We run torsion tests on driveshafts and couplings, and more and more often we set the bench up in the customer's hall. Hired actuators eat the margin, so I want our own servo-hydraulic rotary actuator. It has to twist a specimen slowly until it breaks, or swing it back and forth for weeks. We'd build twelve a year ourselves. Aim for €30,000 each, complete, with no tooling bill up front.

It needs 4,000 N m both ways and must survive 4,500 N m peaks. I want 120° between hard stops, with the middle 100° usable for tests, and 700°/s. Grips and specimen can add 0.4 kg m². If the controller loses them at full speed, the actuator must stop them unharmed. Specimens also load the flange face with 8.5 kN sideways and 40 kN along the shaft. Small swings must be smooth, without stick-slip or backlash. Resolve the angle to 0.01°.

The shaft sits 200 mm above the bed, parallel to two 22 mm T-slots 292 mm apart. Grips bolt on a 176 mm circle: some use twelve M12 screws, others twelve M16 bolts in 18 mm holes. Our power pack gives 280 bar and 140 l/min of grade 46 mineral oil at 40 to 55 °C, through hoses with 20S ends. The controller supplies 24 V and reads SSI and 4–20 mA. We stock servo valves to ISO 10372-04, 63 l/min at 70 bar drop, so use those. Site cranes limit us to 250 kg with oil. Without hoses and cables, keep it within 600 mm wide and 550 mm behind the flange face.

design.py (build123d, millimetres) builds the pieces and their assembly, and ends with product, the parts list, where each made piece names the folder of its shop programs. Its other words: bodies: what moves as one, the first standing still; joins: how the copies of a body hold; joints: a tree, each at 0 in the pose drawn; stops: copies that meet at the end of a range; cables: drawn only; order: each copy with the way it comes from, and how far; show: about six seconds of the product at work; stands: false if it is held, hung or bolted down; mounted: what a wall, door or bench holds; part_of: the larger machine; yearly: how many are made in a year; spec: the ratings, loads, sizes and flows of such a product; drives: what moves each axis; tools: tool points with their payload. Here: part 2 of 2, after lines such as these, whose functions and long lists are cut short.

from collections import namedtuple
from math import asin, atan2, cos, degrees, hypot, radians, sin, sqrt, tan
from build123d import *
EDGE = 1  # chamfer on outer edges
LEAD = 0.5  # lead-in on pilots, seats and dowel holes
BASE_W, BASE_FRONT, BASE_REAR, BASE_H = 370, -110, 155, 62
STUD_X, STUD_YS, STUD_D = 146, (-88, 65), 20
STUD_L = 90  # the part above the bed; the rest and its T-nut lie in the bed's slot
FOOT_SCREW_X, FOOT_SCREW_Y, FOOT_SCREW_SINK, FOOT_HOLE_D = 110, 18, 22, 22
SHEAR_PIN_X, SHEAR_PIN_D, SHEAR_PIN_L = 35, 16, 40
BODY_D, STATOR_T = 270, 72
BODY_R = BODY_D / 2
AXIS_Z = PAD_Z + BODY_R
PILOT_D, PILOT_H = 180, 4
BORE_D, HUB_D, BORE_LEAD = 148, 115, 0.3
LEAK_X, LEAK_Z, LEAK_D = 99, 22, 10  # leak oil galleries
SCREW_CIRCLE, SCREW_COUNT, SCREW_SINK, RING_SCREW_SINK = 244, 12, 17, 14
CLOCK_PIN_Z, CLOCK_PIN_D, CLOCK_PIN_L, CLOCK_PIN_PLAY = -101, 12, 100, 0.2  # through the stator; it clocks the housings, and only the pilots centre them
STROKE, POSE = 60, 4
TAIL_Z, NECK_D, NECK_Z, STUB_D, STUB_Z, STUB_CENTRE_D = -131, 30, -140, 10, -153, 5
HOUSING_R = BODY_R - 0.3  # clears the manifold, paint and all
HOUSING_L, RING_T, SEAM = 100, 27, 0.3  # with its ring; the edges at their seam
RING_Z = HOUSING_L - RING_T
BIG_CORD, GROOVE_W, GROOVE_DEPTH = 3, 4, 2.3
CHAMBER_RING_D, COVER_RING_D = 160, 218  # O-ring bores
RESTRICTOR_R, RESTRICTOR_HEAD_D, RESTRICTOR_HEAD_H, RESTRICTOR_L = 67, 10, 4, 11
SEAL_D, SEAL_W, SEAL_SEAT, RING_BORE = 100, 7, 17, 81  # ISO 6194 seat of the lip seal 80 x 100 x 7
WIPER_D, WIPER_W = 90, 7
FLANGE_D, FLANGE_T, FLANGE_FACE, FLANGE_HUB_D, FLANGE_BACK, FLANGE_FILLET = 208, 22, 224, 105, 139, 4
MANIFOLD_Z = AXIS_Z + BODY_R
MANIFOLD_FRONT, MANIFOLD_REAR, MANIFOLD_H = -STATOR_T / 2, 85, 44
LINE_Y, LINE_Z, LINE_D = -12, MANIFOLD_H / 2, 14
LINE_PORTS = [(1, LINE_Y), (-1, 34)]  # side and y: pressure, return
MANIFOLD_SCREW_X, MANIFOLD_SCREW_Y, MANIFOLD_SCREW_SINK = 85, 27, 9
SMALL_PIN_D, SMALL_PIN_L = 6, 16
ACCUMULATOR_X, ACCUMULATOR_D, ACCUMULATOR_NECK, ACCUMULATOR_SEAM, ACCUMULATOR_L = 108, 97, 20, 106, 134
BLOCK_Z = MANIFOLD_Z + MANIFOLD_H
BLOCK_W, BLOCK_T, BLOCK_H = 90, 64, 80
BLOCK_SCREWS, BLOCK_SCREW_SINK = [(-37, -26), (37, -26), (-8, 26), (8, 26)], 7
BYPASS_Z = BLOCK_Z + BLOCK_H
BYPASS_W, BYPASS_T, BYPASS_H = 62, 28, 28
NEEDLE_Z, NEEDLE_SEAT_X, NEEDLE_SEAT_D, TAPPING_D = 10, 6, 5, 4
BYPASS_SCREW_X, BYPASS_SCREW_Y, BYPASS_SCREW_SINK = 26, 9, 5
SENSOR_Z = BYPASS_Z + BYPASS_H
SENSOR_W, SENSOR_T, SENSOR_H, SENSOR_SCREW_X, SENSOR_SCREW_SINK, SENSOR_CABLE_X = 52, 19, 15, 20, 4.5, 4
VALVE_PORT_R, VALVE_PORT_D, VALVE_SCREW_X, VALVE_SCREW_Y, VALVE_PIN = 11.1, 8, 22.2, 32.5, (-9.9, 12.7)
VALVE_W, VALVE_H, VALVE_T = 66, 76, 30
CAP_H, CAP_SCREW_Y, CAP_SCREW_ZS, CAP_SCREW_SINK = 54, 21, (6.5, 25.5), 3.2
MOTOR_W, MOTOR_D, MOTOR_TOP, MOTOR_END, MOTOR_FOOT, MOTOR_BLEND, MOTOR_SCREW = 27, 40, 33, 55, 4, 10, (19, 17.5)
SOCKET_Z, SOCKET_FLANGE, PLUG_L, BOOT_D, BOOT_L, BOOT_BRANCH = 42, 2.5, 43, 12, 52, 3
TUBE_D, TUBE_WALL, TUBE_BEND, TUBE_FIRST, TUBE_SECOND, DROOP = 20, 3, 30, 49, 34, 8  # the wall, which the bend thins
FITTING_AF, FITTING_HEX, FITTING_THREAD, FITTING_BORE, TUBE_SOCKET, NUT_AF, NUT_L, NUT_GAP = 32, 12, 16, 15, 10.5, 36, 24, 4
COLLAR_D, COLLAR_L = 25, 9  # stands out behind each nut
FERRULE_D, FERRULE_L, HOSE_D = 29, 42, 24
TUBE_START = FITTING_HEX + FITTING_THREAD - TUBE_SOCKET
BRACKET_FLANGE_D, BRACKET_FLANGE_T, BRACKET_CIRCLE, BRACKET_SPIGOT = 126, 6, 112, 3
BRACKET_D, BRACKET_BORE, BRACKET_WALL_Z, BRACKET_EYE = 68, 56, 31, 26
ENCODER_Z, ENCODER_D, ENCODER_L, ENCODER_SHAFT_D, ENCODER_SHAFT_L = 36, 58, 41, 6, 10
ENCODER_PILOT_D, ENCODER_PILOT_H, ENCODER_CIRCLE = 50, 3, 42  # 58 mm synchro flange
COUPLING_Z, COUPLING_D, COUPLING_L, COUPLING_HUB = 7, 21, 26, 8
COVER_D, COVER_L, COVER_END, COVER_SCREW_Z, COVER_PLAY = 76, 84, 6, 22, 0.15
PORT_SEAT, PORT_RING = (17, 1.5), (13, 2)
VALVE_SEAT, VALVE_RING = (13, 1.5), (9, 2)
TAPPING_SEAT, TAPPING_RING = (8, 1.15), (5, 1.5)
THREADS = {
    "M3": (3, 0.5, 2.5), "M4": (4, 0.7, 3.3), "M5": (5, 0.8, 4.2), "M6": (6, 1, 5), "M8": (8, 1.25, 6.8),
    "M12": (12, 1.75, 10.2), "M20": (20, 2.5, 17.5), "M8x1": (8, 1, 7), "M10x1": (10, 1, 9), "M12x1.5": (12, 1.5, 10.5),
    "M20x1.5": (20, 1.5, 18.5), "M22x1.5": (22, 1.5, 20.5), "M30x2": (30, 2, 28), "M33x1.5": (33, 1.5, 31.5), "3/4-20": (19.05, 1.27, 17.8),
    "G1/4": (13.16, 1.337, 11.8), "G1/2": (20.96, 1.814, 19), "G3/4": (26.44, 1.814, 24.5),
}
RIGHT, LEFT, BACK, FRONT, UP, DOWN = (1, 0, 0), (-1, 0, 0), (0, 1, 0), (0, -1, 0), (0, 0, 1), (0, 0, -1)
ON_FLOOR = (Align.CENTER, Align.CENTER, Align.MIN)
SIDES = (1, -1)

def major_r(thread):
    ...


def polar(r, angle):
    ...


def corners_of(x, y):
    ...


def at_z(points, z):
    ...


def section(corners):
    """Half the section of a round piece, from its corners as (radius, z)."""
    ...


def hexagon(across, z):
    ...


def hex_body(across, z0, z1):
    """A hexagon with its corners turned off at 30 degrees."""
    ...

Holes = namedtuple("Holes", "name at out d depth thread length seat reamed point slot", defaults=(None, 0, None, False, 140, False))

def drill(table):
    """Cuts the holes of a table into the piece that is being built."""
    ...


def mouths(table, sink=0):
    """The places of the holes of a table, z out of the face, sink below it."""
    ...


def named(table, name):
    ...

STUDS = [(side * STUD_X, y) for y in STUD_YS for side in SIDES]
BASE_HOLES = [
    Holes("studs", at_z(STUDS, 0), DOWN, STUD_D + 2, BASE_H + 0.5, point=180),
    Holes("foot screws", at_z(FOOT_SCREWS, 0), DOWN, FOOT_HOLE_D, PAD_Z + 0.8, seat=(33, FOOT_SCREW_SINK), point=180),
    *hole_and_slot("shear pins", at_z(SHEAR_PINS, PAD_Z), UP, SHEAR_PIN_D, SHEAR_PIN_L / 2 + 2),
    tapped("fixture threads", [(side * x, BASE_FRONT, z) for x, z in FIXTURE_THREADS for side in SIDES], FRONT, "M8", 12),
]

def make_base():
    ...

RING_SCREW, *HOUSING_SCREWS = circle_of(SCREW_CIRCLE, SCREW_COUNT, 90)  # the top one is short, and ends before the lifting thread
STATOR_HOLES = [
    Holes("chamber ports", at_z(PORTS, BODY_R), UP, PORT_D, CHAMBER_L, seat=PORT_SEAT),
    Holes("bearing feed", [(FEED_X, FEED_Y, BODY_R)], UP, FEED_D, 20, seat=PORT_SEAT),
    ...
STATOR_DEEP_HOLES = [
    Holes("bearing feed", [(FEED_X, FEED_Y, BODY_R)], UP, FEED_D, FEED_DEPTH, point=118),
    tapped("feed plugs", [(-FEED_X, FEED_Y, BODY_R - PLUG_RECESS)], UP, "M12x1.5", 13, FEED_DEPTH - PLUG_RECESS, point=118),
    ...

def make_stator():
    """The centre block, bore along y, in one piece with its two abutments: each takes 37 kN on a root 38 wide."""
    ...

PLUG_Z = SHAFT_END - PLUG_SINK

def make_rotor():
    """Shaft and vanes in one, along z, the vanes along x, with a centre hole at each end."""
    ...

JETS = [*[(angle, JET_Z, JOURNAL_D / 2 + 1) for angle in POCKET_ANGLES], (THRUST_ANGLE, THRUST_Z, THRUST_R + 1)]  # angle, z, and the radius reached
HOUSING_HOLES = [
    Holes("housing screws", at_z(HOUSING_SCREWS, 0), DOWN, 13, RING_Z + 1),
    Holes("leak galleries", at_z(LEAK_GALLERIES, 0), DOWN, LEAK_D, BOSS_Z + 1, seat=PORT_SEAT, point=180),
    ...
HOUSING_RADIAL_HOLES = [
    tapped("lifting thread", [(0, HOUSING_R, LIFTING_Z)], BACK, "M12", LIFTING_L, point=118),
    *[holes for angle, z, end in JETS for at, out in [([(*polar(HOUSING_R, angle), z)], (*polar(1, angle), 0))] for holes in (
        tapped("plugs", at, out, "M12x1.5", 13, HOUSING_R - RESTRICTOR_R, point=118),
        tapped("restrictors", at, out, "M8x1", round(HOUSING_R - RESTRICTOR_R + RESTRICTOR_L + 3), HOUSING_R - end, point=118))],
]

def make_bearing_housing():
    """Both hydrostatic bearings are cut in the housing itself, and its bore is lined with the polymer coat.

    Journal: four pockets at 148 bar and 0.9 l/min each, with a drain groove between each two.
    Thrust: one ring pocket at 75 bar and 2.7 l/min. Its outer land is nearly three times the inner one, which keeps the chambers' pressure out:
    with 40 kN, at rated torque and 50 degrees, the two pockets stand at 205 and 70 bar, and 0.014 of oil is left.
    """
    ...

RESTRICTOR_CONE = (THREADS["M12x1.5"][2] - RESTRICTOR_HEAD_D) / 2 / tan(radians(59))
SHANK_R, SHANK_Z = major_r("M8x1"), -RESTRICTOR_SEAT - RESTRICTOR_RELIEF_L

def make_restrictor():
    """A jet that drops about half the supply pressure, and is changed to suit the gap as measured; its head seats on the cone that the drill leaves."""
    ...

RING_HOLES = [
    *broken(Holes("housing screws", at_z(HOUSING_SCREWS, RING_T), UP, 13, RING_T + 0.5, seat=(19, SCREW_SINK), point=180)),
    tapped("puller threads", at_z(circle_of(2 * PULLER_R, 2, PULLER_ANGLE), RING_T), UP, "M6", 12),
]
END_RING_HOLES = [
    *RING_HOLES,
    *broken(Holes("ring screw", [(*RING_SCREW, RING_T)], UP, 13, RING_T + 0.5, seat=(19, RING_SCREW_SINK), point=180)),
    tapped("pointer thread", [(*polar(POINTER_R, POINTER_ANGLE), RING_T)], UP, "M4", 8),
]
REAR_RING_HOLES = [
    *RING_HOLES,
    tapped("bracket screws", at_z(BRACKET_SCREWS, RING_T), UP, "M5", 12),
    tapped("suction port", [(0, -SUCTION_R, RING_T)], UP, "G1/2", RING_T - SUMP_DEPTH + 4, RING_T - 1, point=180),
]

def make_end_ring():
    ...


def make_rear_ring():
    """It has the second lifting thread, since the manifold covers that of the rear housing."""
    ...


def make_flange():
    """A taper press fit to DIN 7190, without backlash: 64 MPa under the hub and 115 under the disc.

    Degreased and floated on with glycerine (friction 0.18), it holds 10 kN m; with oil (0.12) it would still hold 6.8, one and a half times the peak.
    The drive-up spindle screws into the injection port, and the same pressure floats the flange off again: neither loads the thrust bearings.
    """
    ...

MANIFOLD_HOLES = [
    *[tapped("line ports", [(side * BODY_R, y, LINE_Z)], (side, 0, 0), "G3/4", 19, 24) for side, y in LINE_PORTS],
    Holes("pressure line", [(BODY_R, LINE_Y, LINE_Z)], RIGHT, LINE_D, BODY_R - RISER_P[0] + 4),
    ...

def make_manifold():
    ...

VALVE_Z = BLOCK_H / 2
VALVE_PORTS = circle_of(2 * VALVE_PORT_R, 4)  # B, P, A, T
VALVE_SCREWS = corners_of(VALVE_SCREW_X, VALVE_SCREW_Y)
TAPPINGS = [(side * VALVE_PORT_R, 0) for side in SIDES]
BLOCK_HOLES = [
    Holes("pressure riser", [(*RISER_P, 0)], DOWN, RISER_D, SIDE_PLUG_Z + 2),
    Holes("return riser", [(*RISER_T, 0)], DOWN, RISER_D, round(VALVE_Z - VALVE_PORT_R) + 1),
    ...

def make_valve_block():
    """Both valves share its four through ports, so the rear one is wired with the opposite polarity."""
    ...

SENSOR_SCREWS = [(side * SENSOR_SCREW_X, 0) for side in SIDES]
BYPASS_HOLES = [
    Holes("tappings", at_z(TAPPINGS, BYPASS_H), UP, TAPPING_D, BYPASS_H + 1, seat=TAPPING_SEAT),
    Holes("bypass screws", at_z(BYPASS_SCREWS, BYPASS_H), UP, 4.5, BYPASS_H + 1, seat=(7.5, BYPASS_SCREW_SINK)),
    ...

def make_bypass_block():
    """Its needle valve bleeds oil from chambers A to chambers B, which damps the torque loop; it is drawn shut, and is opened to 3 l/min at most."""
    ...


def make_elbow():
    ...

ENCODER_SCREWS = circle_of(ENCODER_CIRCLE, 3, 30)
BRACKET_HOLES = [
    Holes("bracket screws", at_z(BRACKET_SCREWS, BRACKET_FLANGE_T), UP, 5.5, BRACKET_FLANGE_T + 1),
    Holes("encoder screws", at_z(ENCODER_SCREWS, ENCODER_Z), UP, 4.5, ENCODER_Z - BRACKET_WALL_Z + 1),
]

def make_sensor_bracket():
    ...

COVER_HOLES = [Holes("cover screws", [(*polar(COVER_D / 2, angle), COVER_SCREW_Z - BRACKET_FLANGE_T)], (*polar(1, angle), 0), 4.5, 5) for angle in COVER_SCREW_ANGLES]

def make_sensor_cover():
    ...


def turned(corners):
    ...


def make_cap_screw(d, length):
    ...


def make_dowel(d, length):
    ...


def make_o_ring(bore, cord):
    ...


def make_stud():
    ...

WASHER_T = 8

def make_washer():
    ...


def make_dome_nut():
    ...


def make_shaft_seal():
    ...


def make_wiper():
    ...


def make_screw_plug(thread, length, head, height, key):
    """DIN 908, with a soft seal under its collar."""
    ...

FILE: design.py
def make_pocket_plug():
    """DIN 906, sealed in its taper thread."""
    r = major_r("M12x1.5")
    with BuildPart() as plug:
        revolve(section([(0, -10), (r, -10, "C", 0.8), (r, 0, "C", 0.5), (0, 0)]), Axis.Z)
        extrude(hexagon(6, 0), -5, mode=Mode.SUBTRACT)
    return plug.part


def make_test_point():
    r = major_r("M10x1")
    with BuildPart() as point:
        revolve(section([(0, -8), (r, -8, "C", 0.6), (r, 0), (6, 0), (6, 17, "C", 0.7), (0, 17)]), Axis.Z)
        extrude(hexagon(7, 17), -6, mode=Mode.SUBTRACT)
    return point.part


def tube_end(z, way):
    """The socket and male thread of a 20S fitting, standing on z."""
    r, top = major_r("M30x2"), z + way * FITTING_THREAD
    return [(r, z), (r, top, "C", 1), (TUBE_D / 2, top), (TUBE_D / 2, top - way * TUBE_SOCKET), (FITTING_BORE / 2, top - way * TUBE_SOCKET)]


def make_stud_fitting():
    r, bore = major_r("G3/4"), FITTING_BORE / 2
    with BuildPart() as fitting:
        add(hex_body(FITTING_AF, 2, FITTING_HEX))
        revolve(section([(0, -16), (r, -16, "C", 1), (r, 0), (15.9, 0), (15.9, 2), (0, 2)]), Axis.Z)
        revolve(section([*tube_end(FITTING_HEX, 1), (bore, FITTING_HEX)]), Axis.Z)
        Cylinder(bore, 4 * FITTING_THREAD, mode=Mode.SUBTRACT)
    return fitting.part


def make_union_nut():
    """With its cutting ring, which bites into the tube, and whose collar supports it."""
    deep = FITTING_THREAD - NUT_GAP
    with BuildPart() as nut:
        add(hex_body(NUT_AF, 0, NUT_L - 3))
        revolve(section([(0, NUT_L - 3), (15, NUT_L - 3), (14, NUT_L), (COLLAR_D / 2, NUT_L), (COLLAR_D / 2, NUT_L + COLLAR_L, "C", 1.2), (0, NUT_L + COLLAR_L)]), Axis.Z)
        Cylinder(major_r("M30x2"), deep, align=ON_FLOOR, mode=Mode.SUBTRACT)
        Cylinder(TUBE_D / 2 - 0.02, NUT_L + COLLAR_L, align=ON_FLOOR, mode=Mode.SUBTRACT)
    return nut.part


def make_hose_end():
    bore, r, start, end = FITTING_BORE / 2, FERRULE_D / 2, FITTING_HEX + 3, FITTING_HEX + FERRULE_L
    with BuildPart() as hose_end:
        add(hex_body(FITTING_AF, 0, FITTING_HEX))
        revolve(section([*tube_end(0, -1), (bore, 0)]), Axis.Z)
        revolve(section([(0, FITTING_HEX), (12, FITTING_HEX), (12, start), (r + 0.5, start, "C", 1), (r + 0.5, start + 6), (r, start + 7), (r, end, "C", 0.8),
                         (HOSE_D / 2, end), (HOSE_D / 2, start + 4), (0, start + 4)]), Axis.Z)
        Cylinder(bore, 2 * end, mode=Mode.SUBTRACT)
    return hose_end.part


def make_accumulator():
    r, neck, seam, end, wall = ACCUMULATOR_D / 2, ACCUMULATOR_NECK, ACCUMULATOR_SEAM, ACCUMULATOR_L, 5
    port, gas = major_r("M33x1.5"), 14
    with BuildPart() as accumulator:
        revolve(section([(0, -16), (port, -16, "C", 1), (port, 0), (17.5, 0), (17.5, neck - 3), (20, neck), (r, neck + 13, "R", 40), (r, seam - 1.5), (r + 0.8, seam), (r, seam + 1.5),
                         (r, end - 7, "R", 22), (gas, end), (gas, end + 22, "C", 1), (0, end + 22)]), Axis.Z)
        add(hex_body(41, 0, 10))
        # Weld bead round the neck
        with Locations((0, 0, neck - 0.5)):
            Torus(18.5, 3.5)
        revolve(section([(0, -16), (6, -16), (6, neck + wall), (20, neck + wall), (r - wall, neck + wall + 11, "R", 34), (r - wall, end - wall - 6, "R", 18), (0, end - wall)]), Axis.Z, mode=Mode.SUBTRACT)
        extrude(hexagon(6, end + 22), -6, mode=Mode.SUBTRACT)
    return accumulator.part


CAP_SCREW_HOLES = [Holes("cap screws", [(side * BLOCK_W / 2, y, z) for y in (CAP_SCREW_Y, -CAP_SCREW_Y) for z in CAP_SCREW_ZS], (side, 0, 0), 3, 21, seat=(6, CAP_SCREW_SINK)) for side in SIDES]
MOTOR_SCREW_HOLES = [Holes("motor screws", at_z(corners_of(*MOTOR_SCREW), VALVE_T + MOTOR_FOOT), UP, 3, 12)]
SOCKET = Plane((0, MOTOR_TOP + SOCKET_FLANGE, SOCKET_Z), x_dir=RIGHT, z_dir=BACK)
SOCKET_H = 11


def make_servo_valve():
    """Spool along x, torque motor along z, socket toward y."""
    with BuildPart() as valve:
        Box(VALVE_W, VALVE_H, VALVE_T, align=ON_FLOOR)
        chamfer(valve.edges().filter_by(Axis.Z), EDGE)
        # End caps of the spool
        with BuildSketch(Plane.YZ):
            with Locations((0, sum(CAP_SCREW_ZS) / 2)):
                RectangleRounded(CAP_H, VALVE_T - 3, 1.5)
        extrude(amount=BLOCK_W / 2, both=True)
        ends = valve.faces().sort_by(Axis.X)
        chamfer(ends[0].edges() + ends[-1].edges(), LEAD)
        # Cover of the torque motor, on its foot
        with BuildSketch(Plane.XY.offset(VALVE_T)):
            RectangleRounded(2 * MOTOR_SCREW[0] + 12, 2 * MOTOR_SCREW[1] + 11, 5)
        extrude(amount=MOTOR_FOOT)
        with BuildSketch(Plane.XY.offset(VALVE_T)) as cover:
            Rectangle(MOTOR_W, 2 * MOTOR_TOP)
            Circle(MOTOR_D / 2)
            fillet(cover.vertices().filter_by(lambda v: 1 < abs(v.Y) < MOTOR_D / 2), MOTOR_BLEND)
            fillet(cover.vertices().filter_by(lambda v: abs(v.Y) > MOTOR_TOP - 1), 2)
        extrude(amount=MOTOR_END - VALVE_T)
        fillet(valve.faces().sort_by(Axis.Z)[-1].edges(), 1)
        # Keyed socket on its square flange
        with BuildSketch(SOCKET):
            RectangleRounded(MOTOR_W - 2, MOTOR_END - VALVE_T - 2, 2)
        extrude(amount=-SOCKET_FLANGE)
        with Locations(SOCKET):
            Cylinder(major_r("3/4-20"), SOCKET_H, align=ON_FLOOR)
            with GridLocations(20, 18, 2, 2):
                Cylinder(2, 1.5, align=ON_FLOOR)
        # Bed of the rating plate, locating pin, ports and screw holes
        with Locations((0, VALVE_H / 2, VALVE_T / 2)):
            Box(42, 0.8, 16, mode=Mode.SUBTRACT)
        with Locations((*VALVE_PIN, 0)):
            Cylinder(1.25, 4)
        drill([Holes("ports", at_z(VALVE_PORTS, 0), DOWN, VALVE_PORT_D, 8, seat=VALVE_SEAT),
               Holes("valve screws", at_z(VALVE_SCREWS, VALVE_T), UP, 8.5, VALVE_T), *CAP_SCREW_HOLES, *MOTOR_SCREW_HOLES])
    return valve.part


def make_valve_plug():
    r = major_r("3/4-20")
    with BuildPart() as plug:
        revolve(section([(r, 2), (11, 2, "C", 0.5), (11, 10), (11.5, 10), (11.5, 16, "C", 0.5), (10, 16), (10, 28), (11, 28), (11, 33, "C", 0.5), (8.5, 33), (8.5, PLUG_L),
                         (BOOT_D / 2, PLUG_L), (BOOT_D / 2, 20), (0, 20), (0, SOCKET_H), (r, SOCKET_H)]), Axis.Z)
        with Locations(*[(side * 10, 0, PLUG_L - 4) for side in SIDES]):
            Box(6, 8, 7)
            Cylinder(2, 12, rotation=(90, 0, 0))
    return plug.part


BOOT_OUTLET = Pos(0, 0, BOOT_BRANCH) * Rot(-45, 0, 0)


def make_cable_boot():
    """With a side outlet for the link to the rear valve."""
    r = BOOT_D / 2
    with BuildPart() as boot:
        revolve(section([(3, -10), (r + 0.1, -10), (r + 0.1, 0), (r + 1.5, 0), (r + 0.5, BOOT_L - 12), (r - 1.5, BOOT_L), (3, BOOT_L)]), Axis.Z)
        with Locations(BOOT_OUTLET):
            Cylinder(2.9, 2 * BOOT_D, align=ON_FLOOR, mode=Mode.SUBTRACT)
    return boot.part


def make_pressure_sensor():
    with BuildPart() as sensor:
        Box(SENSOR_W, SENSOR_T, SENSOR_H, align=ON_FLOOR)
        chamfer(sensor.edges(), LEAD)
        with Locations((SENSOR_CABLE_X, SENSOR_T / 2, SENSOR_H / 2)):
            Cylinder(4, 8, rotation=(90, 0, 0))
        drill([Holes("screws", at_z(SENSOR_SCREWS, SENSOR_H), UP, 4.5, SENSOR_H, seat=(7.5, SENSOR_SCREW_SINK)), Holes("ports", at_z(TAPPINGS, 0), DOWN, TAPPING_D, 4)])
    return sensor.part


def make_needle_valve():
    """The body seats on its collar; the needle is screwed down in it until its cone lies on the edge of the seat."""
    r, hole = major_r("M10x1"), NEEDLE_SEAT_D / 2
    seat = NEEDLE_SEAT_X - BYPASS_W / 2 - (THREADS["M10x1"][2] / 2 - hole) / tan(radians(70))
    with BuildPart() as needle:
        revolve(section([(0, seat - 3), (hole - 1, seat - 3), (hole + 0.5, seat + 1.5), (hole + 0.5, -11), (r, -11, "C", 0.6), (r, 0), (7, 0), (7, 4), (8.5, 4), (8.5, 11, "C", 1), (0, 11)]), Axis.Z)
        extrude(hexagon(5, 11), -4, mode=Mode.SUBTRACT)
    return needle.part


def make_encoder():
    r, pilot = ENCODER_D / 2, ENCODER_PILOT_D / 2
    with BuildPart() as encoder:
        revolve(section([(0, 12), (5.05, 12), (5.05, 0), (pilot, 0, "C", 0.5), (pilot, ENCODER_PILOT_H + 0.2), (r, ENCODER_PILOT_H + 0.2), (r, 6), (r - 3, 6), (r - 3, 9), (r, 9),
                         (r, ENCODER_L, "C", 1.5), (5, ENCODER_L), (5, ENCODER_L + 3), (0, ENCODER_L + 3)]), Axis.Z)
        drill([Holes("screws", at_z(ENCODER_SCREWS, 0), DOWN, 4, 7)])
    return encoder.part


def make_encoder_shaft():
    r = ENCODER_SHAFT_D / 2
    return turned([(0, -ENCODER_SHAFT_L), (r, -ENCODER_SHAFT_L, "C", 0.4), (r, 0), (5, 0), (5, 11.95), (0, 11.95)])


def make_coupling():
    r, hub, folds = COUPLING_D / 2, COUPLING_HUB, 4
    step = (COUPLING_L - 2 * hub) / (2 * folds)
    bellows = [(r - 1 - 2.5 * (k % 2 == 0), hub + k * step) for k in range(2 * folds + 1)]
    with BuildPart() as coupling:
        revolve(section([(STUB_D / 2, 0, "C", 0.4), (r, 0, "C", 0.4), (r, hub), *bellows, (r, COUPLING_L - hub), (r, COUPLING_L, "C", 0.4), (ENCODER_SHAFT_D / 2, COUPLING_L, "C", 0.4),
                         (ENCODER_SHAFT_D / 2, COUPLING_L - hub), (6.5, COUPLING_L - hub), (6.5, hub), (STUB_D / 2, hub)]), Axis.Z)
        # Each hub is slit, and drawn shut by its own screw
        with Locations((0, 0, hub / 2), (0, 0, COUPLING_L - hub / 2)):
            Box(r, 0.8, hub, align=(Align.MIN, Align.CENTER, Align.CENTER), mode=Mode.SUBTRACT)
        with Locations((r - 3, 0, hub / 2), (r - 3, 0, COUPLING_L - hub / 2)):
            Cylinder(1.25, 12, rotation=(90, 0, 0))
    return coupling.part


def make_gland():
    with BuildPart() as gland:
        revolve(section([(0, -8), (6, -8), (6, 5.5), (8.4, 5.5), (8.4, 17), (6, 22), (0, 22)]), Axis.Z)
        extrude(hexagon(15, 0), 3.5)
        Cylinder(3, 44, mode=Mode.SUBTRACT)
    return gland.part


SUCTION_L, SUCTION_HOSE_D, SUCTION_BORE = 34, 17, 13


def make_suction_fitting():
    r, socket = major_r("G1/2"), SUCTION_HOSE_D / 2 + 0.3
    with BuildPart() as fitting:
        add(hex_body(27, 0, 9))
        revolve(section([(0, -14), (r, -14, "C", 0.8), (r, 8), (socket + 2.5, 8), (socket + 2.5, SUCTION_L, "C", 0.8), (socket, SUCTION_L), (socket, 14), (0, 14)]), Axis.Z)
        Cylinder(SUCTION_BORE / 2, 2 * SUCTION_L, mode=Mode.SUBTRACT)
    return fitting.part


LEAK_ELBOW_H, LEAK_ELBOW_L, LEAK_TUBE_D = 15, 22, 6


def make_leak_elbow():
    r = major_r("G1/4")
    with BuildPart() as elbow:
        revolve(section([(0, -12), (r, -12, "C", 0.8), (r, 6), (7, 6), (7, LEAK_ELBOW_H + 7, "C", 1), (0, LEAK_ELBOW_H + 7)]), Axis.Z)
        add(hex_body(19, 0, 7))
        with Locations(Plane((0, 0, LEAK_ELBOW_H), z_dir=RIGHT)):
            Cylinder(6, LEAK_ELBOW_L, align=ON_FLOOR)
            Cylinder(LEAK_TUBE_D / 2, LEAK_ELBOW_L, align=ON_FLOOR, mode=Mode.SUBTRACT)
        with Locations((0, 0, -12)):
            Cylinder(3.5, 12 + LEAK_ELBOW_H + 3, align=ON_FLOOR, mode=Mode.SUBTRACT)
    return elbow.part


COUPLER_D, COUPLER_L = 23, 52
SHROUD_END, SLEEVE_END = 98, 146  # black shroud and sleeve on the cable above the coupler


def make_coupler():
    """An M23 plug and socket, mated, in the encoder's cable."""
    r = COUPLER_D / 2
    return turned([(3, 0), (9, 0, "C", 1), (9, 6), (r, 7), (r, 19), (r - 1, 19), (r - 1, 21), (r, 21), (r, 34), (r - 1, 35), (r - 1, 44), (r, 44), (r, COUPLER_L, "C", 1), (3, COUPLER_L)])


# ---------------------------------------------------------------- places
FORWARD, HALF_TURN = Rot(90, 0, 0), Rot(0, 0, 180)
ENDS = (Location(), HALF_TURN)  # front, rear
STATOR = Pos(0, 0, AXIS_Z)
CHAMBER = STATOR * FORWARD
SHAFT = CHAMBER * Rot(0, 0, -POSE)
HOUSINGS = [end * CHAMBER * Pos(0, 0, STATOR_T / 2) for end in ENDS]
RINGS = [housing * Pos(0, 0, RING_Z) for housing in HOUSINGS]
BRACKET = HOUSINGS[1] * Pos(0, 0, HOUSING_L)
COVER = BRACKET * Pos(0, 0, BRACKET_FLANGE_T)
MANIFOLD, BLOCK, BYPASS, SENSOR = (Pos(0, 0, z) for z in (MANIFOLD_Z, BLOCK_Z, BYPASS_Z, SENSOR_Z))
VALVES = [end * Pos(0, -BLOCK_T / 2, BLOCK_Z + VALVE_Z) * FORWARD for end in ENDS]
PLUGS = [valve * SOCKET.location for valve in VALVES]
BOOT = PLUGS[0] * Pos(0, 0, PLUG_L)
ELBOWS = [Plane((side * (BODY_R + TUBE_START), y, MANIFOLD_Z + LINE_Z), x_dir=(side, 0, 0), z_dir=(0, *polar(side, 90 - DROOP))).location for side, y in LINE_PORTS]
FITTINGS = [elbow * Pos(-TUBE_START, 0, 0) * Rot(0, 90, 0) for elbow in ELBOWS]
HOSE_ENDS = [elbow * Pos(TUBE_FIRST + TUBE_BEND, TUBE_BEND + TUBE_SECOND + FITTING_THREAD - TUBE_SOCKET, 0) * Rot(-90, 0, 0) for elbow in ELBOWS]
SUCTION = RINGS[1] * mouths(named(REAR_RING_HOLES, "suction port"))[0]
LEAK_ELBOW = Plane((-BODY_R, 0, AXIS_Z + LEAK_Z), x_dir=FRONT, z_dir=LEFT).location
COUPLER = Plane((-134, -50, 284), z_dir=(0.4, 0, 0.92)).location


def on(place, table, name, sink=0):
    """Where the parts sit that go into those holes of a placed piece."""
    return [place * mouth for mouth in mouths(named(table, name), sink)]


TEST_POINTS = on(STATOR, STATOR_HOLES + STATOR_DEEP_HOLES, "test points")
FEED_PLUGS = on(STATOR, STATOR_DEEP_HOLES, "feed plugs", LEAD)


if __name__ == "__main__":
    housing, restrictor, elbow = make_bearing_housing(), make_restrictor(), make_elbow()
    valve, plug, accumulator, seal = make_servo_valve(), make_valve_plug(), make_accumulator(), make_shaft_seal()
    fitting, union_nut, hose_end = make_stud_fitting(), make_union_nut(), make_hose_end()
    stud, washer, dome_nut = make_stud(), make_washer(), make_dome_nut()
    pocket_plug, test_point = make_pocket_plug(), make_test_point()
    small_plug, gallery_plug = make_screw_plug("G1/4", 12, 18, 3, 6), make_screw_plug("M22x1.5", 14, 27, 4, 10)
    screw = {size: make_cap_screw(*size) for size in [(20, 70), (12, 100), (12, 25), (8, 50), (8, 40), (6, 50), (5, 16), (4, 30), (4, 16), (4, 10), (3, 16), (3, 10)]}
    shear_pin, small_pin = make_dowel(SHEAR_PIN_D, SHEAR_PIN_L), make_dowel(SMALL_PIN_D, SMALL_PIN_L)
    chamber_ring, cover_ring = make_o_ring(CHAMBER_RING_D, BIG_CORD), make_o_ring(COVER_RING_D, BIG_CORD)
    port_ring, valve_ring, tapping_ring = make_o_ring(*PORT_RING), make_o_ring(*VALVE_RING), make_o_ring(*TAPPING_RING)
    assembly = Compound(children=[
        make_base(),  # Base-1
        *[Pos(x, y, STUD_L) * stud for x, y in STUDS],  # Stud
        *[Pos(x, y, BASE_H) * washer for x, y in STUDS],  # Washer
        *[Pos(x, y, BASE_H + WASHER_T) * Rot(0, 0, 15) * dome_nut for x, y in STUDS],  # Dome nut
        *[at * screw[20, 70] for at in on(Location(), BASE_HOLES, "foot screws", FOOT_SCREW_SINK)],  # Foot screw
        *[at * shear_pin for at in on(Location(), BASE_HOLES, "shear pins", SHEAR_PIN_L / 2)],  # Shear pin
        STATOR * make_stator(),  # Stator-1
        on(STATOR, STATOR_HOLES, "clocking pin", (STATOR_T + CLOCK_PIN_L) / 2)[0] * make_dowel(CLOCK_PIN_D, CLOCK_PIN_L),  # Clocking dowel-1
        *[at * test_point for at in TEST_POINTS],  # Test point
        *[at * pocket_plug for at in FEED_PLUGS],  # Feed plug
        on(STATOR, STATOR_HOLES, "leak ports")[0] * small_plug,  # Leak plug-1
        LEAK_ELBOW * make_leak_elbow(),  # Leak elbow-1
        *[h * housing for h in HOUSINGS],  # Bearing housing
        *[at * restrictor for h in HOUSINGS for at in on(h, HOUSING_RADIAL_HOLES, "restrictors", HOUSING_R - RESTRICTOR_R + RESTRICTOR_CONE)],  # Restrictor
        *[at * pocket_plug for h in HOUSINGS for at in on(h, HOUSING_RADIAL_HOLES, "plugs", LEAD)],  # Pocket plug
        *[h * Pos(0, 0, PILOT_H + GROOVE_DEPTH / 2) * chamber_ring for h in HOUSINGS],  # Chamber O-ring
        *[at * valve_ring for h in HOUSINGS for at in on(h, HOUSING_HOLES, "pocket feeds", VALVE_SEAT[1] / 2)],  # Feed O-ring
        *[h * Pos(0, 0, RING_Z - GROOVE_DEPTH / 2) * cover_ring for h in HOUSINGS],  # Cover O-ring
        *[at * port_ring for h in HOUSINGS for at in on(h, HOUSING_HOLES, "leak galleries", PORT_SEAT[1] / 2)],  # Leak O-ring
        RINGS[0] * make_end_ring(),  # End ring-1
        RINGS[1] * make_rear_ring(),  # Rear ring-1
        *[ring * Pos(0, 0, SEAL_SEAT - SEAL_W) * seal for ring in RINGS],  # Shaft seal
        RINGS[0] * Pos(0, 0, RING_T - WIPER_W) * make_wiper(),  # Wiper-1
        *[at * screw[12, 100] for ring in RINGS for at in on(ring, RING_HOLES, "housing screws", SCREW_SINK)],  # Housing screw
        on(RINGS[0], END_RING_HOLES, "ring screw", RING_SCREW_SINK)[0] * screw[12, 25],  # Ring screw-1
        SUCTION * make_suction_fitting(),  # Suction fitting-1
        SHAFT * make_rotor(),  # Rotor-1
        SHAFT * make_flange(),  # Flange-1
        SHAFT * Pos(0, 0, PLUG_Z) * make_screw_plug("M20x1.5", 14, 25, 4, 10),  # Shaft plug-1
        BRACKET * make_sensor_bracket(),  # Sensor bracket-1
        *[at * screw[5, 16] for at in on(BRACKET, BRACKET_HOLES, "bracket screws")],  # Bracket screw
        BRACKET * Pos(0, 0, ENCODER_Z) * make_encoder(),  # Encoder-1
        BRACKET * Pos(0, 0, ENCODER_Z) * make_encoder_shaft(),  # Encoder shaft-1
        *[BRACKET * Pos(x, y, BRACKET_WALL_Z) * Rot(180, 0, 0) * screw[4, 10] for x, y in ENCODER_SCREWS],  # Encoder screw
        BRACKET * Pos(0, 0, COUPLING_Z) * Rot(0, 0, 15) * make_coupling(),  # Coupling-1
        COVER * make_sensor_cover(),  # Sensor cover-1
        *[at * screw[4, 10] for at in on(COVER, COVER_HOLES, "cover screws")],  # Cover screw
        COVER * Pos(0, 0, COVER_L) * make_gland(),  # Gland-1
        COUPLER * make_coupler(),  # Cable coupler-1
        MANIFOLD * make_manifold(),  # Manifold-1
        *[at * screw[8, 50] for at in on(MANIFOLD, MANIFOLD_HOLES, "manifold screws", MANIFOLD_SCREW_SINK)],  # Manifold screw
        *[at * small_pin for at in on(STATOR, STATOR_HOLES, "manifold pins", SMALL_PIN_L / 2)],  # Manifold dowel
        *[at * port_ring for name in ("chamber ports", "bearing feed") for at in on(STATOR, STATOR_HOLES, name, PORT_SEAT[1] / 2)],  # Port O-ring
        *[at * gallery_plug for name in ("galleries", "return plug") for at in on(MANIFOLD, MANIFOLD_HOLES, name)],  # Gallery plug
        *[MANIFOLD * Pos(side * ACCUMULATOR_X, MANIFOLD_REAR, LINE_Z) * Rot(-90, 0, 0) * accumulator for side in SIDES],  # Accumulator
        *[at * fitting for at in FITTINGS],  # Stud fitting
        *[at * elbow for at in ELBOWS],  # Elbow
        *[at * Pos(0, 0, FITTING_HEX + NUT_GAP) * union_nut for at in FITTINGS],  # Fitting nut
        *[at * Pos(0, 0, -NUT_GAP) * Rot(180, 0, 0) * union_nut for at in HOSE_ENDS],  # Hose nut
        *[at * hose_end for at in HOSE_ENDS],  # Hose end
        BLOCK * make_valve_block(),  # Valve block-1
        *[at * screw[6, 50] for at in on(MANIFOLD, MANIFOLD_HOLES, "block screws", BLOCK_SCREW_SINK)],  # Block screw
        *[at * small_pin for at in on(MANIFOLD, MANIFOLD_HOLES, "block pins", SMALL_PIN_L / 2)],  # Block dowel
        *[at * port_ring for at in on(MANIFOLD, MANIFOLD_HOLES, "risers", PORT_SEAT[1] / 2)],  # Riser O-ring
        on(BLOCK, BLOCK_HOLES, "side plug")[0] * small_plug,  # Side plug-1
        *[v * valve for v in VALVES],  # Servo valve
        *[v * Pos(x, y, VALVE_SEAT[1] / 2) * valve_ring for v in VALVES for x, y in VALVE_PORTS],  # Valve O-ring
        *[v * Pos(x, y, VALVE_T) * screw[8, 40] for v in VALVES for x, y in VALVE_SCREWS],  # Valve screw
        *[at * screw[3, 16] for v in VALVES for at in on(v, CAP_SCREW_HOLES, "cap screws", CAP_SCREW_SINK)],  # End cap screw
        *[at * screw[3, 10] for v in VALVES for at in on(v, MOTOR_SCREW_HOLES, "motor screws")],  # Motor cover screw
        *[at * plug for at in PLUGS],  # Valve plug
        BOOT * make_cable_boot(),  # Cable boot-1
        BYPASS * make_bypass_block(),  # Bypass block-1
        *[at * screw[4, 30] for at in on(BYPASS, BYPASS_HOLES, "bypass screws", BYPASS_SCREW_SINK)],  # Bypass screw
        *[at * tapping_ring for place, table in ((BLOCK, BLOCK_HOLES), (BYPASS, BYPASS_HOLES)) for at in on(place, table, "tappings", TAPPING_SEAT[1] / 2)],  # Tapping O-ring
        on(BYPASS, BYPASS_HOLES, "needle valve")[0] * make_needle_valve(),  # Needle valve-1
        SENSOR * make_pressure_sensor(),  # Pressure sensor-1
        *[SENSOR * Pos(x, y, SENSOR_H - SENSOR_SCREW_SINK) * screw[4, 16] for x, y in SENSOR_SCREWS],  # Sensor screw
    ])


# ---------------------------------------------------------------- product
def copies(name, last, first=1):
    return [f"{name}-{k}" for k in range(first, last + 1)]


def made(folder, material, finish):
    return {"folder": folder, "material": material, "finish": finish}


def bought(name, finish=None, **more):
    return {"bought": name, **({"finish": finish} if finish else {}), **more}


def thread(size, start, end, male=True):
    d, pitch, _ = THREADS[size]
    start, end = ((0, 0, p) if isinstance(p, (int, float)) else tuple(p) for p in (start, end))
    return {"male": male, "d": d, "pitch": pitch, "from": start, "to": end}


def threads_in(table, size, start, end):
    return [thread(size, Vector(at) - Vector(holes.out) * start, Vector(at) - Vector(holes.out) * end, male=False) for holes in table for at in holes.at]


def put(names, way=None, travel=60):
    return {"put": [names] if isinstance(names, str) else names, **({"from": tuple(way), "travel": travel} if way else {})}


def pointing(place, way=UP):
    """A direction of a placed piece in the product's frame."""
    return tuple((place * Pos(*way)).position - place.position)


def leaving(place, z=0, way=UP):
    """A cable's point on the axis of a placed piece."""
    return ["frame", tuple((place * Pos(0, 0, z)).position), pointing(place, way)]


def passing(point, way):
    return ["frame", point, way]


def valve_port(k):
    """A point in the valve block, just behind port B, P, A or T of the front valve."""
    return tuple((VALVES[0] * Pos(*VALVE_PORTS[k], -4)).position)


def in_chamber(angle):
    return tuple((CHAMBER * Pos(*polar((BORE_D + HUB_D) / 4, angle))).position)


def oil(bar, start, end, bore):
    return {"of": "hydraulic oil", "bar": bar, "in": start, "out": end, "bore": bore}


def housing_steps(k):
    """Each housing is fitted out aside."""
    inward, first = pointing(HOUSINGS[k - 1], DOWN), len(JETS) * (k - 1) + 1
    radial = [pointing(at) for at in on(HOUSINGS[k - 1], HOUSING_RADIAL_HOLES, "plugs")]
    return [put(f"Bearing housing-{k}"),
            *[put(f"Restrictor-{first + i}", way, 90) for i, way in enumerate(radial)], *[put(f"Pocket plug-{first + i}", way, 20) for i, way in enumerate(radial)],
            put([f"Chamber O-ring-{k}", *copies("Feed O-ring", 4 * k, 4 * k - 3), *copies("Leak O-ring", 2 * k, 2 * k - 1)], inward), put(f"Cover O-ring-{k}", pointing(HOUSINGS[k - 1]))]


def valve_steps(k):
    # A valve is sold with the screws of its end caps and motor cover already in it
    out, first = pointing(VALVES[k - 1]), 8 * k - 7
    return [{"group": f"valve {k}", "steps": [
                put(f"Servo valve-{k}"), put(copies("Motor cover screw", 4 * k, 4 * k - 3), out, 40),
                put(copies("End cap screw", first + 3, first), pointing(VALVES[k - 1], RIGHT), 25), put(copies("End cap screw", first + 7, first + 4), pointing(VALVES[k - 1], LEFT), 25),
                put(copies("Valve O-ring", 4 * k, 4 * k - 3), pointing(VALVES[k - 1], DOWN), 10)]},
            put(f"@valve {k}", out), put(copies("Valve screw", 4 * k, 4 * k - 3), out, 70), put(f"Valve plug-{k}", UP, 30)]


def line_steps(k):
    out, along = pointing(FITTINGS[k - 1]), pointing(HOSE_ENDS[k - 1])
    return [put(f"Stud fitting-{k}", out, 30),
            {"group": f"line {k}", "steps": [put(f"Elbow-{k}"), put(f"Fitting nut-{k}", pointing(FITTINGS[k - 1], DOWN), 40), put(f"Hose nut-{k}", along, 40)]},
            put(f"@line {k}", out, 30), put(f"Hose end-{k}", along, 30)]


CREAM, BLACK, BRIGHT, ZINC = "#e2e0cb paint", "blackened steel", "steel", "zinc steel"
C45, CRMO, ALLOY = "steel C45", "alloy steel 42CrMo4", "aluminium 6061-T6"
ENCODER = "absolute rotary encoder 58 mm synchro flange, 18 bit SSI, 24 V 1.5 W"
SUPPLY_BAR, RETURN_BAR, RATED_NM, PEAK_NM, SPEED = 280, 14, 4000, 4500, 700  # 174 cm3 a radian: 4340 N m at 250 bar and 4500 at 260, before losses; 127 l/min at full speed
FLANGE_CENTRE = (0, -FLANGE_FACE, AXIS_Z)
LINK_SLEEVE = passing((0, 32, 534), (0, 1, -0.25))  # from here to the rear plug the link cable runs in a grey sleeve

product = {
    "name": "Servo-hydraulic rotary actuator, 4 kN m",
    "yearly": 12,
    "pieces": {
        "Base": made("base", C45, BRIGHT),
        "Stator": made("stator", CRMO, CREAM),
        "Rotor": made("rotor", CRMO, BRIGHT),
        "Bearing housing": made("bearing_housing", C45, CREAM),
        "Restrictor": {**made("restrictor", "brass C360", "brass"), "threads": [thread("M8x1", SHANK_Z, -RESTRICTOR_L)]},
        "End ring": made("end_ring", C45, BLACK),
        "Rear ring": made("rear_ring", C45, CREAM),
        "Flange": made("flange", CRMO, BLACK),
        "Manifold": made("manifold", C45, BLACK),
        "Valve block": made("valve_block", C45, BLACK),
        "Bypass block": made("bypass_block", C45, BLACK),
        "Elbow": made("elbow", "mild steel S235", ZINC),
        "Sensor bracket": made("sensor_bracket", ALLOY, "aluminium"),
        "Sensor cover": made("sensor_cover", ALLOY, "black anodised aluminium"),

        "Servo valve": bought("two-stage servo valve ISO 10372-04, 63 l/min, 315 bar, coils 40 mA", "aluminium", material="aluminium", grams=1030, threads=[
            *threads_in(CAP_SCREW_HOLES, "M3", CAP_SCREW_SINK, 21), *threads_in(MOTOR_SCREW_HOLES, "M3", 0, 12),
            thread("3/4-20", SOCKET.origin + Vector(BACK) * 2, SOCKET.origin + Vector(BACK) * SOCKET_H)]),
        "Valve plug": bought("circular plug MIL-DTL-5015, 4 poles, keyed, with cable clamp", "#45472f paint", material="aluminium", grams=40, threads=[thread("3/4-20", 2, SOCKET_H, male=False)]),
        "Cable boot": bought("cable breakout boot 12 mm", "#6b6e70 plastic", material="rubber CR", grams=6),
        "Pressure sensor": bought("differential pressure transducer 350 bar, 24 V, 4-20 mA", "#2c2c2e paint", material="stainless steel 304", grams=90),
        "Needle valve": bought("needle valve cartridge M10x1, 350 bar, self-locking, with seal", BLACK, material="steel", grams=28, threads=[thread("M10x1", 0, -11)]),
        "Accumulator": bought("diaphragm accumulator 0.4 l, 330 bar, NBR, M33x1.5 with seal", "#1d1d20 paint", material="steel", grams=1850, threads=[thread("M33x1.5", 0, -16)]),
        "Encoder": bought(ENCODER, "aluminium", material="aluminium", grams=270, threads=threads_in([Holes("", at_z(ENCODER_SCREWS, 0), DOWN, 4, 7)], "M4", 0, 7)),
        "Encoder shaft": bought(ENCODER, "stainless steel", material="stainless steel 304", grams=9),
        "Coupling": bought("bellows coupling with clamp hubs, bores 10 and 6", "stainless steel", material="stainless steel 304", grams=18),
        "Gland": bought("GLAND M12"),
        "Cable coupler": bought("M23 cable plug and socket, 12 poles, keyed", "nickel", material="zinc", grams=120),
        "Stud fitting": bought("stud fitting ISO 8434-1 20S, G3/4 with seal, 400 bar", ZINC, material="steel", grams=150,
                               threads=[thread("G3/4", 0, -16), thread("M30x2", FITTING_HEX, FITTING_HEX + FITTING_THREAD)]),
        **{name: bought("union nut with cutting ring ISO 8434-1 20S", ZINC, material="steel", grams=117, threads=[thread("M30x2", 0, FITTING_THREAD - NUT_GAP, male=False)])
           for name in ("Fitting nut", "Hose nut")},
        "Hose end": bought("swaged hose end ISO 12151-2 20S, DN16, 400 bar", ZINC, material="steel", grams=190, threads=[thread("M30x2", 0, -FITTING_THREAD)]),
        "Suction fitting": bought("hose fitting G1/2 with seal, for suction hose 13 x 17", ZINC, material="steel", grams=85, threads=[thread("G1/2", 0, -14)]),
        "Leak elbow": bought("swivel elbow fitting G1/4 with seal, for 6 mm tube", "nickel", material="brass", grams=45, threads=[thread("G1/4", 0, -12)]),
        "Test point": bought("plug-in pressure test coupling M10x1 with seal, 400 bar", ZINC, material="steel", grams=18, threads=[thread("M10x1", 0, -8)]),
        "Leak plug": bought("screw plug DIN 908 G1/4 with seal, yellow zinc", "brass", material="steel", grams=17, threads=[thread("G1/4", 0, -12)]),
        "Side plug": bought("screw plug DIN 908 G1/4 with seal", ZINC, material="steel", grams=17, threads=[thread("G1/4", 0, -12)]),
        "Gallery plug": bought("screw plug DIN 908 M22x1.5 with seal", ZINC, material="steel", grams=52, threads=[thread("M22x1.5", 0, -14)]),
        "Shaft plug": bought("screw plug DIN 908 M20x1.5 with seal", ZINC, material="steel", grams=43, threads=[thread("M20x1.5", 0, -14)]),
        **{name: bought("taper plug DIN 906 M12x1.5", CREAM, material="steel", grams=7, threads=[thread("M12x1.5", 0, -10)]) for name in ("Pocket plug", "Feed plug")},
        "Shaft seal": bought("radial shaft seal 80 x 100 x 7 with a short pressure lip, 10 bar, NBR", "black rubber", material="rubber NBR", grams=38),
        "Wiper": bought("wiper ring 80 x 90 x 7, polyurethane in a steel case", "black rubber", material="TPU", grams=19),
        **{name: bought(f"ORING {bore}x{cord}", material="rubber NBR") for name, (bore, cord) in {
            "Chamber O-ring": (CHAMBER_RING_D, BIG_CORD), "Feed O-ring": VALVE_RING, "Cover O-ring": (COVER_RING_D, BIG_CORD), "Leak O-ring": PORT_RING,
            "Port O-ring": PORT_RING, "Riser O-ring": PORT_RING, "Valve O-ring": VALVE_RING, "Tapping O-ring": TAPPING_RING}.items()},
        "Stud": bought(f"ROD M{STUD_D}x{STUD_L}", hosted=True),  # into the T-nuts of the bed
        "Washer": bought("heavy washer DIN 7349, 21 x 44 x 8", ZINC, material="steel", grams=73),
        "Dome nut": bought(f"DIN1587 M{STUD_D}", ZINC),
        "Shear pin": bought(f"ISO2338 {SHEAR_PIN_D}x{SHEAR_PIN_L}"),
        "Clocking dowel": bought(f"ISO2338 {CLOCK_PIN_D}x{CLOCK_PIN_L}"),
        **{name: bought(f"ISO2338 {SMALL_PIN_D}x{SMALL_PIN_L}") for name in ("Manifold dowel", "Block dowel")},
        # Screws are of class 12.9; they and the restrictors are set with medium thread locker, the taper plugs with thread sealant
        **{name: bought(f"ISO4762 {size}", BLACK) for name, size in {
            "Foot screw": "M20x70", "Housing screw": "M12x100", "Ring screw": "M12x25", "Block screw": "M6x50", "Valve screw": "M8x40", "Bracket screw": "M5x16", "Bypass screw": "M4x30",
            "Encoder screw": "M4x10", "Cover screw": "M4x10", "End cap screw": "M3x16", "Motor cover screw": "M3x10"}.items()},
        **{name: bought(f"ISO4762 {size}", BRIGHT) for name, size in {"Manifold screw": "M8x50", "Sensor screw": "M4x16"}.items()},
    },
    "bodies": {"frame": ["Base-1", "Stator-1"],
               "shaft": ["Rotor-1", "Flange-1", "Shaft plug-1", "Coupling-1", "Encoder shaft-1"]},
    "joins": [
        # The second dowel of each pair meets a slot in base, manifold or valve block, so that the pair's distance needn't match.
        # The dowels are m6 in H7 holes, only a light drive fit; what keeps them in is that both ends are shut in
        *[[pin, "Stator-1", "press"] for name in ("Shear pin", "Manifold dowel") for pin in copies(name, 2)], *[[pin, "Manifold-1", "press"] for pin in copies("Block dowel", 2)],
        ["Clocking dowel-1", "Stator-1", "press"], ["Flange-1", "Rotor-1", "press"],
        ["Shaft seal-1", "End ring-1", "press"], ["Shaft seal-2", "Rear ring-1", "press"], ["Wiper-1", "End ring-1", "press"],
        ["Coupling-1", "Rotor-1", "clamp"], ["Coupling-1", "Encoder shaft-1", "clamp"], ["Cable boot-1", "Valve plug-1", "clamp"],
        *[[f"{nut}-{k}", f"Elbow-{k}", "crimp"] for nut in ("Fitting nut", "Hose nut") for k in (1, 2)],  # only the cutting ring bites; the nut turns behind it
    ],
    "joints": [{"name": "twist", "type": "hinge", "on": "frame", "moves": "shaft", "at": (0, 0, AXIS_Z), "axis": FRONT, "range": [POSE - STROKE, POSE + STROKE]}],
    "stops": [{"joint": "twist", "at": POSE + side * STROKE, "between": ["Rotor-1", "Stator-1"]} for side in SIDES],
    "drives": [{"joint": "twist", "by": ["Stator-1", "Rotor-1"], "rated": RATED_NM, "peak": PEAK_NM, "speed": SPEED, "brake": False}],
    "tools": [{"on": "Flange-1", "at": FLANGE_CENTRE, "payload_kg": 870}],  # the rated side load, 8.5 kN
    # Controller, power pack and stop button stand elsewhere. The stop shuts off and vents the pressure line; there is no brake.
    # Oil, 280 bar, 140 l/min at most, from a power pack with relief valve and 3 micron filter: near hose -> manifold -> both valves and the bearings; back by the far hose.
    # The near accumulator is charged to 180 bar, the far one, on the return, to 2 bar.
    # Leak oil, 13 l/min: front sump -> two galleries -> rear sump -> suction hose, bore 13; the thin tube on the far side vents them.
    # It loses 0.07 bar inside and 0.13 a metre of hose, which the suction pump takes off; the seals bear cold oil, or a stopped pump, to 10 bar.
    # Load inertia: 0.4 kg m2 at full speed, which the trapped oil stops within the valves' 315 bar; for four times as much the controller's speed limit is halved.
    # Valve coils, +-40 mA each, from the controller's valve amplifier: overhead cable to the front plug, link to the rear plug with its leads crossed.
    # 24 V, 0.1 A, from the controller: encoder (SSI input) through gland and coupler; pressure sensor (4-20 mA input) by its own cable.
    "cables": [
        {"d": 5.5, "finish": "#c9c8b8 plastic", "through": [leaving(PLUGS[0], 21), leaving(PLUGS[0], PLUG_L + BOOT_L), passing((-2, -72, 590), UP)]},
        {"d": 5.5, "finish": "#d8d6c4 plastic", "through": [leaving(BOOT * BOOT_OUTLET), leaving(BOOT * BOOT_OUTLET, BOOT_D + 3), passing((0, -10, 535), (0, 1, 0.15)), LINK_SLEEVE]},
        {"d": 8, "finish": "#6b6e70 plastic", "through": [LINK_SLEEVE, leaving(PLUGS[1], PLUG_L, DOWN), leaving(PLUGS[1], 21, DOWN)]},
        {"d": 3.5, "finish": "#b5b4a8 plastic", "through": [passing((SENSOR_CABLE_X, SENSOR_T / 2 + 4, SENSOR_Z + SENSOR_H / 2), BACK),
                                                         passing((SENSOR_CABLE_X, 27, 509), UP), passing((0, 26, 590), UP)]},
        {"d": 5.5, "finish": "black rubber", "through": [leaving(BRACKET, ENCODER_Z + ENCODER_L + 3), leaving(COVER, COVER_L + 22), passing((-60, 285, 185), LEFT), passing((-165, 150, 150), FRONT),
                                                      passing((-175, -10, 170), (0, -1, 0.5)), passing((-165, -50, 228), (0.4, 0, 0.9)), leaving(COUPLER), leaving(COUPLER, COUPLER_L / 2)]},
        {"d": COUPLER_D - 1, "finish": "black rubber", "through": [leaving(COUPLER, COUPLER_L), leaving(COUPLER, SHROUD_END)]},
        {"d": 12, "finish": "black rubber", "through": [leaving(COUPLER, SHROUD_END), leaving(COUPLER, SLEEVE_END)]},
        {"d": 5.5, "finish": "#b9b8a4 plastic", "through": [leaving(COUPLER, COUPLER_L / 2), leaving(COUPLER, SLEEVE_END), passing((-39, -50, 511), (0.1, 0, 1)), passing((-35, -50, 590), UP)]},
        {"d": HOSE_D, "finish": "black rubber", "through": [leaving(HOSE_ENDS[0], FITTING_HEX + 8), leaving(HOSE_ENDS[0], FITTING_HEX + FERRULE_L), passing((238, 260, 305), (0.03, 1, -0.4)),
                                                         passing((245, 440, 130), (0, 0.7, -1)), passing((250, 640, HOSE_D / 2 + 1), BACK)]},
        {"d": HOSE_D, "finish": "black rubber", "through": [leaving(HOSE_ENDS[1], FITTING_HEX + 8), leaving(HOSE_ENDS[1], FITTING_HEX + FERRULE_L), passing((-226, 235, 333), (0.2, 1, 0)),
                                                         passing((-110, 330, 349), (1, 0.1, 0.15)), passing((10, 330, 354), (1, 0, -0.15)), passing((108, 335, 262), (0.1, 0.15, -1)), passing((120, 420, 175), (0.1, 1, -0.6)),
                                                         passing((140, 640, HOSE_D / 2 + 1), BACK)]},
        {"d": SUCTION_HOSE_D, "finish": "#b89a5e plastic", "through": [leaving(SUCTION, 15), leaving(SUCTION, SUCTION_L), passing((45, 220, 120), (1, 0, 0.3)), passing((86, 220, 205), (0.1, 0, 1)),
                                                                        passing((135, 228, 274), (1, 0.5, 0.4)), passing((175, 310, 250), (0.2, 1, -0.6)), passing((195, 640, SUCTION_HOSE_D / 2 + 1), BACK)]},
        {"d": LEAK_TUBE_D - 0.5, "finish": "#e3e0c8 plastic", "through": [leaving(LEAK_ELBOW * Pos(8, 0, 0), LEAK_ELBOW_H, RIGHT), leaving(LEAK_ELBOW * Pos(LEAK_ELBOW_L, 0, 0), LEAK_ELBOW_H, RIGHT),
                                                                       passing((-150, -205, 221), FRONT), passing((-190, -270, 120), (-0.4, 0, -1)), passing((-290, -240, 4), (-1, 0.5, 0))]},
    ],
    "order": [
        put("Stator-1"), put("Clocking dowel-1", FRONT, 100), *[put(name, pointing(at), 20) for name, at in zip(copies("Feed plug", 4), FEED_PLUGS)],
        {"group": "rear housing", "steps": housing_steps(2)}, put("@rear housing", BACK),
        put("Rotor-1", FRONT, 220),
        {"group": "front housing", "steps": housing_steps(1)}, put("@front housing", FRONT, 200),
        {"group": "end ring", "steps": [put("End ring-1"), put("Shaft seal-1", BACK, 20), put("Wiper-1", FRONT, 20)]}, put("@end ring", FRONT, 130),
        put([*copies("Housing screw", len(HOUSING_SCREWS)), "Ring screw-1"], FRONT, 130),
        {"group": "rear ring", "steps": [put("Rear ring-1"), put("Shaft seal-2", FRONT, 20)]}, put("@rear ring", BACK),
        put(copies("Housing screw", 2 * len(HOUSING_SCREWS), len(HOUSING_SCREWS) + 1), BACK, 130),
        *[put(name, pointing(at), 20) for name, at in zip(copies("Test point", 4), TEST_POINTS)],
        put("Leak plug-1", RIGHT, 20), put("Leak elbow-1", LEFT, 20), put("Suction fitting-1", BACK, 20),
        put(copies("Shear pin", 2), DOWN, 30), put("Base-1", DOWN, 30), put(copies("Foot screw", 4), DOWN, 100),
        put("Flange-1", FRONT, 100), put("Shaft plug-1", FRONT, 40),
        put([*copies("Manifold dowel", 2), *copies("Port O-ring", 3)], UP, 20),
        {"group": "manifold", "steps": [put("Manifold-1"), put([*copies("Block dowel", 2), *copies("Riser O-ring", 4)], UP, 20), put("Valve block-1", UP, 20),
                                        put(copies("Block screw", 4), DOWN, 70), put(copies("Gallery plug", 2), BACK, 20), put("Gallery plug-3", LEFT, 20), put("Side plug-1", RIGHT, 20)]},
        put("@manifold", UP, 30), put(copies("Manifold screw", 4), UP, 70),
        put(copies("Tapping O-ring", 2), UP, 10), put("Bypass block-1", UP, 20), put(copies("Bypass screw", 4), UP, 40), put("Needle valve-1", RIGHT, 40),
        put(copies("Tapping O-ring", 4, 3), UP, 10), put("Pressure sensor-1", UP, 20), put(copies("Sensor screw", 2), UP, 30),
        # It is lifted onto the bed by two eye bolts, and flushed, before the valves go on
        put(copies("Stud", 4), UP, 130),
        *[{"put": [f"{name}-{k + 1}"], "path": [(0, 0, 35), (x, 0, 0)]} for name in ("Washer", "Dome nut") for k, (x, _) in enumerate(STUDS)],
        *valve_steps(1), *valve_steps(2), put("Cable boot-1", UP, 20),
        put(copies("Accumulator", 2), BACK, 30), *line_steps(1), *line_steps(2),
        # The coupling is clamped to the encoder in the open, and passes through the bracket's eye; the key hole serves its other hub
        {"group": "encoder", "steps": [put(["Encoder-1", "Encoder shaft-1"]), put("Coupling-1", FRONT, 30), put("Sensor bracket-1", FRONT), put(copies("Encoder screw", 3), FRONT)]},
        put("@encoder", BACK, 30), put(copies("Bracket screw", 4), BACK, 30), put("Sensor cover-1", BACK, 90),
        *[put(name, pointing(at), 20) for name, at in zip(copies("Cover screw", 3), on(COVER, COVER_HOLES, "cover screws"))],
        put("Gland-1", BACK, 20), put("Cable coupler-1", FRONT, 100),
    ],
    "show": [{"move": {"twist": POSE + angle}, "seconds": seconds} for angle, seconds in
             [(50, 1), (-50, 1.6), (20, 0.7), (-20, 0.4), (20, 0.4), (-20, 0.4), (20, 0.4), (-20, 0.4), (-POSE, 0.6)]],
    "stands": False,
    "mounted": ["Base-1", *copies("Stud", 4)],
    "part_of": "torsion test bench",
    "spec": {
        "grams": 220000,
        "volts": 24,
        "loads": [{"joint": "twist", "newton_metres": PEAK_NM}, {"on": "Flange-1", "newtons": 8500, "way": DOWN, "at": FLANGE_CENTRE},
                  {"on": "Flange-1", "newtons": 40000, "way": BACK, "at": FLANGE_CENTRE}, *[{"in": name, "bar": SUPPLY_BAR} for name in ("Stator-1", "Manifold-1", "Valve block-1")]],
        "flows": [
            oil(SUPPLY_BAR, tuple(HOSE_ENDS[0].position), valve_port(1), VALVE_PORT_D - 1),
            oil(SUPPLY_BAR, valve_port(0), in_chamber(215), VALVE_PORT_D - 1),
            oil(SUPPLY_BAR, valve_port(2), in_chamber(-35), VALVE_PORT_D - 1),
            oil(RETURN_BAR, valve_port(3), tuple(HOSE_ENDS[1].position), VALVE_PORT_D - 1),
        ],
    },
}
